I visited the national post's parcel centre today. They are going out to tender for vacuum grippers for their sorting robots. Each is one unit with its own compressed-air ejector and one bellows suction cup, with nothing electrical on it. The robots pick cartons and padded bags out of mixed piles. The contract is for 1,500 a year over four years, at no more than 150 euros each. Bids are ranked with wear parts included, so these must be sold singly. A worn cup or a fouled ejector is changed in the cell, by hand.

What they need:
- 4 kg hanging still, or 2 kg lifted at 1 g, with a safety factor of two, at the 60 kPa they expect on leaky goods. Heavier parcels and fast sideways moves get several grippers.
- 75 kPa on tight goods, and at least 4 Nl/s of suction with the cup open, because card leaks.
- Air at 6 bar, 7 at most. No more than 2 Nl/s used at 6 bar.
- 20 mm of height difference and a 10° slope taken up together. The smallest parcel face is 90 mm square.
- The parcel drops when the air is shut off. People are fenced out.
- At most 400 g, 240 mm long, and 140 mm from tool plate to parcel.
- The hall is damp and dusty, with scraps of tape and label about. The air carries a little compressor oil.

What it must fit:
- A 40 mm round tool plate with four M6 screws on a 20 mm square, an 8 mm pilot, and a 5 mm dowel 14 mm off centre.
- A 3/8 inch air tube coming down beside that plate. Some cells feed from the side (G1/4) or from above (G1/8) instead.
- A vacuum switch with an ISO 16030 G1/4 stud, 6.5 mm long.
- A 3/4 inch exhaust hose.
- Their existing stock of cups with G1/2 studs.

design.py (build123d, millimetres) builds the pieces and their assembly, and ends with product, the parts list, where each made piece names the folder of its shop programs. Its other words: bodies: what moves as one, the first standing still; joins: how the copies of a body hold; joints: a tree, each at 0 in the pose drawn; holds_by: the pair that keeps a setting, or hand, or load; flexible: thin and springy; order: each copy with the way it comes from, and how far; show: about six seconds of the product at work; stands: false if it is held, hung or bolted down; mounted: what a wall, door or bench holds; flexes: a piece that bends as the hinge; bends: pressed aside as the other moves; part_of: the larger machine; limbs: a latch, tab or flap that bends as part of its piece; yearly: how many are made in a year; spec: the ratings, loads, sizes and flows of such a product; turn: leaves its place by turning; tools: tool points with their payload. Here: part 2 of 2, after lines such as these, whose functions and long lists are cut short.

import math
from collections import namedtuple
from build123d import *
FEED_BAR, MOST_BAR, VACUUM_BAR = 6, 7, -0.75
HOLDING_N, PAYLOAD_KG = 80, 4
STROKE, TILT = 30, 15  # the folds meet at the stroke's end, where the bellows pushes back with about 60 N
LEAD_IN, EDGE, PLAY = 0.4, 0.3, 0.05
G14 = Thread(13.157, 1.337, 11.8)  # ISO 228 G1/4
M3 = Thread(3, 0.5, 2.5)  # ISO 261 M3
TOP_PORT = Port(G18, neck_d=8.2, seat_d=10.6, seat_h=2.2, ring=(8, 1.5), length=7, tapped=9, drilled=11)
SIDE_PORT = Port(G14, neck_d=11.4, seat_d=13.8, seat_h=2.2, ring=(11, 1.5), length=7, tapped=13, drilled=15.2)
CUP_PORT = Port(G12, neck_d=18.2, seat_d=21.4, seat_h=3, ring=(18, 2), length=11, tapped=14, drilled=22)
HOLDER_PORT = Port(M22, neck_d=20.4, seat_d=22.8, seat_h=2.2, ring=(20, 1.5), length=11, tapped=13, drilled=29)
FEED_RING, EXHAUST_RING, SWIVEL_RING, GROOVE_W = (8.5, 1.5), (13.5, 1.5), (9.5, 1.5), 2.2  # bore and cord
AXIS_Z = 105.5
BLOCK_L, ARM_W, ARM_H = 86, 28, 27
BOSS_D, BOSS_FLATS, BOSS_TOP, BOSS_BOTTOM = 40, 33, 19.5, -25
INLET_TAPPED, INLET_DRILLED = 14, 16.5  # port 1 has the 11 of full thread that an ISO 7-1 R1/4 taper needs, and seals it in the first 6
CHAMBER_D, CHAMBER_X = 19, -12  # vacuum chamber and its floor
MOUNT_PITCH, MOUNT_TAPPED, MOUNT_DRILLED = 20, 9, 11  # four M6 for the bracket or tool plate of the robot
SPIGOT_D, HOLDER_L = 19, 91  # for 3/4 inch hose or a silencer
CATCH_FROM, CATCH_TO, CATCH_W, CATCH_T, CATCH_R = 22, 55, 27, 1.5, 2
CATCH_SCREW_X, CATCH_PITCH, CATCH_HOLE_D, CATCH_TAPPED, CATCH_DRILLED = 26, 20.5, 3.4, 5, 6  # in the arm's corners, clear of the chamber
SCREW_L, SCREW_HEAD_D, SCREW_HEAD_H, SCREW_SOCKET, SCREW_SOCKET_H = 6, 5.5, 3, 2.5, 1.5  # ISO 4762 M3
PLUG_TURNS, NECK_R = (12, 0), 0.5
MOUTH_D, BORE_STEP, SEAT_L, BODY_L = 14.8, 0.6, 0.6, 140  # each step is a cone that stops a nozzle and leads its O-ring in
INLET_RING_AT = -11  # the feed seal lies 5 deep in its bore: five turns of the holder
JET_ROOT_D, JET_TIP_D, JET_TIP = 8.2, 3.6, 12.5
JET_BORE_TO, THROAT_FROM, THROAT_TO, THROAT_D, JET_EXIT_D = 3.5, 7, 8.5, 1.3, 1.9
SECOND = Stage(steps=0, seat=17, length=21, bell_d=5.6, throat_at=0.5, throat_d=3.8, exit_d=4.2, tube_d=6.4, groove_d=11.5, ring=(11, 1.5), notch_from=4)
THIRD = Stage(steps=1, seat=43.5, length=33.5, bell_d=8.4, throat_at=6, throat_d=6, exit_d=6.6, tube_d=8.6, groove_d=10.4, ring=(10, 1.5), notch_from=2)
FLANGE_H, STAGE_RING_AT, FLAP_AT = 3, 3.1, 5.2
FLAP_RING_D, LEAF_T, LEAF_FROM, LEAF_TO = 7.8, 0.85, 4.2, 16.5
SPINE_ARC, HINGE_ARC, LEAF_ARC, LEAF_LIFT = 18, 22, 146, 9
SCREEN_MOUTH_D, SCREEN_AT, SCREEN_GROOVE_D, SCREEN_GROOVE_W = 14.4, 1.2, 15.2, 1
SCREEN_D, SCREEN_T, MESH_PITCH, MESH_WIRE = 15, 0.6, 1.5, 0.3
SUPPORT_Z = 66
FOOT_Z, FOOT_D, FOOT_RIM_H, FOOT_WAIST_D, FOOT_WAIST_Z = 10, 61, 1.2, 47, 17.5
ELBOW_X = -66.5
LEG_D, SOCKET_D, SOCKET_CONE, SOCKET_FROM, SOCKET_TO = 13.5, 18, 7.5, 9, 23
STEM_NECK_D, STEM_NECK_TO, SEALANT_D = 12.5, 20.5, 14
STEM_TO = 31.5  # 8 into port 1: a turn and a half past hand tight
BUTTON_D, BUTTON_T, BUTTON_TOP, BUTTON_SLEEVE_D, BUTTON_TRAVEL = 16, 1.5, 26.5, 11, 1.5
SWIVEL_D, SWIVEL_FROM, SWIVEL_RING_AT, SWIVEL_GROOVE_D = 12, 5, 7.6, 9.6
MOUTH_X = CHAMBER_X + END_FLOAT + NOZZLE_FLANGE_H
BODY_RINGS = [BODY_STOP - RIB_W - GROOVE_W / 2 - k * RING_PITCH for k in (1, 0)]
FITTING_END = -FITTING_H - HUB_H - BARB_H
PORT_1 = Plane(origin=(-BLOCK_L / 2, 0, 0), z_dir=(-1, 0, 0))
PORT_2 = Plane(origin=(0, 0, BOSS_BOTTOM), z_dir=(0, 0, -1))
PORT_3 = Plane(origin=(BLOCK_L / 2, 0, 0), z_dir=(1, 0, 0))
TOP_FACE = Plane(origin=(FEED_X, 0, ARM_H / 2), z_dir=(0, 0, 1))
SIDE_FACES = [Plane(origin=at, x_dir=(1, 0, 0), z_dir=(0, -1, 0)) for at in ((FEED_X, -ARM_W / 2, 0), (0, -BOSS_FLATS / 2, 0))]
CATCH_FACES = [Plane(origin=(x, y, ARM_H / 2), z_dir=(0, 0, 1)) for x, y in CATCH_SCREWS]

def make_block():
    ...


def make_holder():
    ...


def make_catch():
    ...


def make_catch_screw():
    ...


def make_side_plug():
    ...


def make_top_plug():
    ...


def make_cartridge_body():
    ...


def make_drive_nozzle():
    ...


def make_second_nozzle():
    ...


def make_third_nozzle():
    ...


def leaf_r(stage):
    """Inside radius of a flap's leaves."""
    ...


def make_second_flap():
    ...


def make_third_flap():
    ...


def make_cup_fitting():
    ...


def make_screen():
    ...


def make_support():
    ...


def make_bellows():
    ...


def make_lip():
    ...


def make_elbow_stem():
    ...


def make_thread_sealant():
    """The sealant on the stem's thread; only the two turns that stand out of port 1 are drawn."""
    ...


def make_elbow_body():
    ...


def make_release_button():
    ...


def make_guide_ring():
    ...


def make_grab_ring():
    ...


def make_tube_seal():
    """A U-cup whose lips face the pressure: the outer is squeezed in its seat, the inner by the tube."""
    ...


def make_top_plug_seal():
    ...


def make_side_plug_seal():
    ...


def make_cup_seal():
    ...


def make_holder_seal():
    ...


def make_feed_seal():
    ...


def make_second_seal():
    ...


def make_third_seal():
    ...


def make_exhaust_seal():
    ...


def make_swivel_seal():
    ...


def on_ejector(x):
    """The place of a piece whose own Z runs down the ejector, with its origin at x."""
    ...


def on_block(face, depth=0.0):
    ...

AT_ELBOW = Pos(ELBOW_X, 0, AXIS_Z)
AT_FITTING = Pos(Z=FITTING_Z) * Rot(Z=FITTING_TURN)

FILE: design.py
if __name__ == "__main__":
    side_plug, side_plug_seal, exhaust_seal = make_side_plug(), make_side_plug_seal(), make_exhaust_seal()
    catch_screw = make_catch_screw()
    assembly = Compound(children=[
        Pos(Z=AXIS_Z) * make_block(),  # Block-1
        on_ejector(BLOCK_L / 2) * make_holder(),  # Holder-1
        on_block(PORT_3, HOLDER_PORT.seat_h / 2) * make_holder_seal(),  # Holder seal-1
        Pos(Z=AXIS_Z + ARM_H / 2) * make_catch(),  # Catch-1
        *[on_block(face, -CATCH_T) * catch_screw for face in CATCH_FACES],  # Catch screw
        *[on_block(face) * Rot(Z=turn) * side_plug for face, turn in zip(SIDE_FACES, PLUG_TURNS)],  # Side plug
        *[on_block(face, SIDE_PORT.seat_h / 2) * side_plug_seal for face in SIDE_FACES],  # Side plug seal
        on_block(TOP_FACE) * make_top_plug(),  # Top plug-1
        on_block(TOP_FACE, TOP_PORT.seat_h / 2) * make_top_plug_seal(),  # Top plug seal-1
        on_ejector(MOUTH_X) * make_cartridge_body(),  # Cartridge body-1
        on_ejector(MOUTH_X) * make_drive_nozzle(),  # Drive nozzle-1
        on_ejector(MOUTH_X + SECOND.seat) * make_second_nozzle(),  # Second nozzle-1
        on_ejector(MOUTH_X + SECOND.seat + STAGE_RING_AT) * make_second_seal(),  # Second seal-1
        on_ejector(MOUTH_X + SECOND.seat + FLAP_AT) * make_second_flap(),  # Second flap-1
        on_ejector(MOUTH_X + THIRD.seat) * make_third_nozzle(),  # Third nozzle-1
        on_ejector(MOUTH_X + THIRD.seat + STAGE_RING_AT) * make_third_seal(),  # Third seal-1
        on_ejector(MOUTH_X + THIRD.seat + FLAP_AT) * make_third_flap(),  # Third flap-1
        on_ejector(MOUTH_X + INLET_RING_AT) * make_feed_seal(),  # Feed seal-1
        *[on_ejector(MOUTH_X + at) * exhaust_seal for at in BODY_RINGS],  # Exhaust seal
        AT_FITTING * make_cup_fitting(),  # Cup fitting-1
        on_block(PORT_2, CUP_PORT.seat_h / 2) * make_cup_seal(),  # Cup seal-1
        AT_FITTING * Pos(Z=FITTING_END + SCREEN_AT + SCREEN_GROOVE_W - SCREEN_T) * make_screen(),  # Screen-1
        Pos(Z=SUPPORT_Z) * make_support(),  # Support-1
        make_bellows(),  # Bellows-1
        make_lip(),  # Lip-1
        on_ejector(ELBOW_X) * make_elbow_stem(),  # Elbow stem-1
        on_ejector(ELBOW_X) * make_thread_sealant(),  # Thread sealant-1
        on_ejector(ELBOW_X + SWIVEL_RING_AT) * make_swivel_seal(),  # Swivel seal-1
        AT_ELBOW * make_elbow_body(),  # Elbow body-1
        AT_ELBOW * make_tube_seal(),  # Tube seal-1
        AT_ELBOW * make_grab_ring(),  # Grab ring-1
        AT_ELBOW * make_guide_ring(),  # Guide ring-1
        AT_ELBOW * make_release_button(),  # Release button-1
    ])


def thread(size, male, start, end):
    return {"male": male, "d": size.d, "pitch": size.pitch, "from": list(start), "to": list(end)}


def male_thread(port, way=-1):
    return thread(port.thread, True, (0, 0, way * port.seat_h), (0, 0, way * port.length))


def port_thread(face, port, depth=None):
    return thread(port.thread, False, face.origin - face.z_dir * port.seat_h, face.origin - face.z_dir * (depth or port.tapped))


def made(folder, material, finish, **more):
    return {"folder": folder, "material": material, "finish": finish, **more}


def nitrile_ring(bore, cord):
    return {"bought": f"ORING {bore}x{cord}", "material": "rubber NBR", "finish": "black rubber"}


def elbow_part(material, finish, **more):
    return {"bought": "swivel push-in elbow, 3/8 inch tube x R1/4 with thread sealant, 10 bar", "material": material, "finish": finish, **more}


def leaves(piece, stage):
    """The two leaves of a flap, which swing in about the edges of its spine."""
    r = leaf_r(stage) + LEAF_T / 2
    across, along = r * math.sin(math.radians(HINGE_ARC)), r * math.cos(math.radians(HINGE_ARC))
    return [{"name": f"{piece}-{where} leaf", "of": f"{piece}-1", "box": [[near, -MOUTH_D, LEAF_FROM - EDGE], [far, MOUTH_D, LEAF_TO + EDGE]],
             "at": [MOUTH_X + stage.seat + FLAP_AT + LEAF_FROM, along, AXIS_Z + side * across], "axis": [side, 0, 0], "range": [0, LEAF_LIFT]}
            for where, side, near, far in (("upper", 1, -MOUTH_D, -across), ("lower", -1, across, MOUTH_D))]


LEAVES = leaves("Second flap", SECOND) + leaves("Third flap", THIRD)
OUTLET = [BLOCK_L / 2 + HOLDER_L - 1, 0, AXIS_Z]
ELBOW_PARTS = ["Elbow stem-1", "Thread sealant-1", "Swivel seal-1", "Elbow body-1", "Tube seal-1", "Grab ring-1", "Guide ring-1", "Release button-1"]
UP, DOWN, UPSTREAM, DOWNSTREAM, FRONT = [0, 0, 1], [0, 0, -1], [-1, 0, 0], [1, 0, 0], [0, -1, 0]

product = {
    "name": "Vacuum gripper with three-stage ejector and bellows cup",
    "yearly": 1500,
    "pieces": {
        "Block": made("block", "aluminium 6061-T6", "#1b1b1e anodised aluminium", threads=[
            thread(G14, False, PORT_1.origin, PORT_1.origin - PORT_1.z_dir * INLET_TAPPED), port_thread(PORT_2, CUP_PORT), port_thread(PORT_3, HOLDER_PORT),
            port_thread(TOP_FACE, TOP_PORT), port_thread(SIDE_FACES[0], SIDE_PORT, (ARM_W - G14.d) / 2), port_thread(SIDE_FACES[1], SIDE_PORT, (BOSS_FLATS - CHAMBER_D) / 2),
            *(thread(M3, False, face.origin, face.origin - face.z_dir * CATCH_TAPPED) for face in CATCH_FACES)]),
        "Holder": made("holder", "aluminium 6061-T6", "#e8283c anodised aluminium", threads=[male_thread(HOLDER_PORT)]),
        "Catch": made("catch", "acetal (POM)", "#e8283c plastic"),
        "Catch screw": {"bought": "ISO 4762 M3x6 screw with locking patch", "material": "stainless steel 304", "finish": "stainless steel",
                        "threads": [thread(M3, True, (0, 0, -CATCH_T), (0, 0, -SCREW_L))]},
        "Side plug": made("side_plug", "PA6-GF30", "#38383a plastic", threads=[male_thread(SIDE_PORT)]),
        "Top plug": made("top_plug", "PA6-GF30", "#38383a plastic", threads=[male_thread(TOP_PORT)]),
        "Cartridge body": made("cartridge_body", "PA6", "#8c9094 plastic"),
        "Drive nozzle": made("drive_nozzle", "acetal (POM)", "#2f62b4 plastic"),
        "Second nozzle": made("second_nozzle", "acetal (POM)", "white plastic"),
        "Third nozzle": made("third_nozzle", "acetal (POM)", "white plastic"),
        "Second flap": made("second_flap", "rubber NBR", "black rubber"),
        "Third flap": made("third_flap", "rubber NBR", "black rubber"),
        "Cup fitting": made("cup_fitting", "aluminium 6061-T6", "#1b1b1e anodised aluminium", threads=[male_thread(CUP_PORT, 1)]),
        "Support": made("support", "TPU", "#b4e61e plastic"),
        "Bellows": made("bellows", "TPU", "#c3e85a plastic"),
        "Lip": made("lip", "silicone", "#4a9cc0 rubber"),
        "Screen": {"bought": "woven wire mesh disc, 15 mm", "material": "stainless steel 304", "finish": "stainless steel", "flexible": True},
        "Holder seal": nitrile_ring(*HOLDER_PORT.ring),
        "Side plug seal": nitrile_ring(*SIDE_PORT.ring),
        "Top plug seal": nitrile_ring(*TOP_PORT.ring),
        "Cup seal": nitrile_ring(*CUP_PORT.ring),
        "Feed seal": nitrile_ring(*FEED_RING),
        "Second seal": nitrile_ring(*SECOND.ring),
        "Third seal": nitrile_ring(*THIRD.ring),
        "Exhaust seal": nitrile_ring(*EXHAUST_RING),
        "Elbow stem": elbow_part("brass C360", "brass", threads=[thread(G14, True, (0, 0, STEM_NECK_TO), (0, 0, STEM_TO))]),
        "Thread sealant": elbow_part("PTFE", "#d8d8d4 plastic"),
        "Elbow body": elbow_part("PBT-GF30", "#e2e1dc plastic"),
        "Release button": elbow_part("acetal (POM)", "#f0561e plastic"),
        "Guide ring": elbow_part("stainless steel 304", "stainless steel"),
        "Grab ring": elbow_part("stainless spring steel 301", "stainless steel", flexible=True),
        "Tube seal": elbow_part("rubber NBR", "black rubber"),
        "Swivel seal": elbow_part("rubber NBR", "black rubber"),
    },
    "bodies": {"block": ["Block-1"], "elbow": ["Elbow body-1", "Tube seal-1", "Grab ring-1", "Guide ring-1"], "button": ["Release button-1"], "lip": ["Lip-1"]},
    "joins": [
        ["Drive nozzle-1", "Cartridge body-1", "snap"], ["Guide ring-1", "Elbow body-1", "press"], ["Screen-1", "Cup fitting-1", "snap"],
        ["Support-1", "Cup fitting-1", "snap"], ["Bellows-1", "Support-1", "snap"], ["Lip-1", "Bellows-1", "snap"],
    ],
    "joints": [
        {"name": "swivel", "type": "hinge", "on": "block", "moves": "elbow", "at": [ELBOW_X, 0, AXIS_Z], "axis": DOWNSTREAM,
         "holds_by": ["Swivel seal-1", "Elbow body-1"]},
        {"name": "release", "type": "slide", "on": "elbow", "moves": "button", "at": [ELBOW_X, 0, AXIS_Z + SOCKET_TO], "axis": DOWN,
         "range": [0, BUTTON_TRAVEL]},
        {"name": "cup", "type": "turn-slide", "on": "block", "moves": "lip", "at": [0, 0, (FOOT_Z + SUPPORT_Z) / 2], "axis": UP, "about": [0, 1, 0],
         "range": {"slide": [0, STROKE], "turn": [-TILT, TILT]}, "flexes": "Bellows-1"},
    ],
    "limbs": LEAVES,
    "bends": [["Grab ring-1", "Release button-1"]],
    "order": [
        {"put": ["Block-1"]},
        {"group": "cartridge", "steps": [
            {"put": ["Cartridge body-1"]},
            {"group": "nozzle string", "steps": [
                {"put": ["Drive nozzle-1"]},
                {"put": ["Feed seal-1"], "from": UPSTREAM, "travel": 10},
                {"group": "second stage", "steps": [
                    {"put": ["Second nozzle-1"]}, {"put": ["Second seal-1"], "from": DOWNSTREAM, "travel": 30}, {"put": ["Second flap-1"], "from": DOWNSTREAM, "travel": 30}]},
                {"put": ["@second stage"], "from": DOWNSTREAM, "travel": 10},
                {"group": "third stage", "steps": [
                    {"put": ["Third nozzle-1"]}, {"put": ["Third seal-1"], "from": DOWNSTREAM, "travel": 35}, {"put": ["Third flap-1"], "from": DOWNSTREAM, "travel": 35}]},
                {"put": ["@third stage"], "from": DOWNSTREAM, "travel": 10}]},
            {"put": ["@nozzle string"], "from": UPSTREAM, "travel": 90},
            {"put": ["Exhaust seal-1"], "from": DOWNSTREAM, "travel": 55},
            {"put": ["Exhaust seal-2"], "from": DOWNSTREAM, "travel": 45}]},
        {"put": ["@cartridge"], "from": DOWNSTREAM, "travel": 75},
        {"group": "holder", "steps": [{"put": ["Holder-1"]}, {"put": ["Holder seal-1"], "from": UPSTREAM, "travel": 15}]},
        {"put": ["@holder"], "from": DOWNSTREAM, "travel": 100},
        {"put": ["Catch-1"], "from": UP, "travel": 15},
        {"put": ["Catch screw-1"], "from": UP, "travel": 15},
        {"put": ["Catch screw-2"], "from": UP, "travel": 15},
        *[step for k in (1, 2) for step in (
            {"group": f"side plug {k}", "steps": [{"put": [f"Side plug-{k}"]}, {"put": [f"Side plug seal-{k}"], "from": [0, 1, 0], "travel": 10}]},
            {"put": [f"@side plug {k}"], "from": FRONT, "travel": 15})],
        {"group": "top plug", "steps": [{"put": ["Top plug-1"]}, {"put": ["Top plug seal-1"], "from": DOWN, "travel": 10}]},
        {"put": ["@top plug"], "from": UP, "travel": 15},
        {"put": ELBOW_PARTS, "from": UPSTREAM, "travel": 15},
        {"group": "fitting", "steps": [
            {"put": ["Cup fitting-1"]},
            {"put": ["Cup seal-1"], "from": UP, "travel": 15},
            {"put": ["Support-1"], "from": DOWN, "travel": 20}]},
        {"put": ["@fitting"], "from": DOWN, "travel": 20},
        {"put": ["Screen-1"], "from": DOWN, "travel": 45},
        {"put": ["Bellows-1"], "from": DOWN, "travel": 55},
        {"put": ["Lip-1"], "from": DOWN, "travel": 65},
    ],
    "show": [
        {"move": {"swivel": 45, "release": BUTTON_TRAVEL}, "seconds": 0.7},
        {"move": {"swivel": 0, "release": 0}, "seconds": 0.6},
        {"move": {"cup.slide": STROKE / 3, "cup.turn": TILT}, "seconds": 0.8},
        {"move": {leaf["name"]: LEAF_LIFT for leaf in LEAVES}, "seconds": 0.3},
        {"move": {"cup.slide": STROKE, "cup.turn": 0}, "seconds": 1.2},
        {"move": {leaf["name"]: 0 for leaf in LEAVES}, "seconds": 0.5},
        {"move": {"cup.slide": STROKE / 3, "cup.turn": -TILT}, "seconds": 1},
        {"move": {"cup.slide": 0, "cup.turn": 0}, "seconds": 0.9},
    ],
    "tools": [{"on": "Lip-1", "at": [0, 0, 0], "payload_kg": PAYLOAD_KG}],
    "stands": False,
    "mounted": ["Block-1"],
    "part_of": "robot",
    "spec": {
        "grams": 342,
        "mates": [["Block-1", "G1/2"], ["Block-1", "G1/4"], ["Block-1", "G1/8"], ["Block-1", "M6"], ["Block-1", f"holes {MOUNT_PITCH}"]],
        "loads": [{"on": "Cup fitting-1", "newtons": HOLDING_N, "way": DOWN}, {"in": "Drive nozzle-1", "bar": MOST_BAR}],
        "flows": [
            {"of": "air", "bar": FEED_BAR, "in": [ELBOW_X, 0, AXIS_Z + BUTTON_TOP - 1], "out": OUTLET, "bore": THROAT_D},
            # With the flaps shut, all suction passes the gap in front of the jet
            {"of": "air", "bar": VACUUM_BAR, "in": [0, 0, 1], "out": OUTLET, "bore": SECOND.seat - FLANGE_H - JET_TIP},
        ],
    },
}
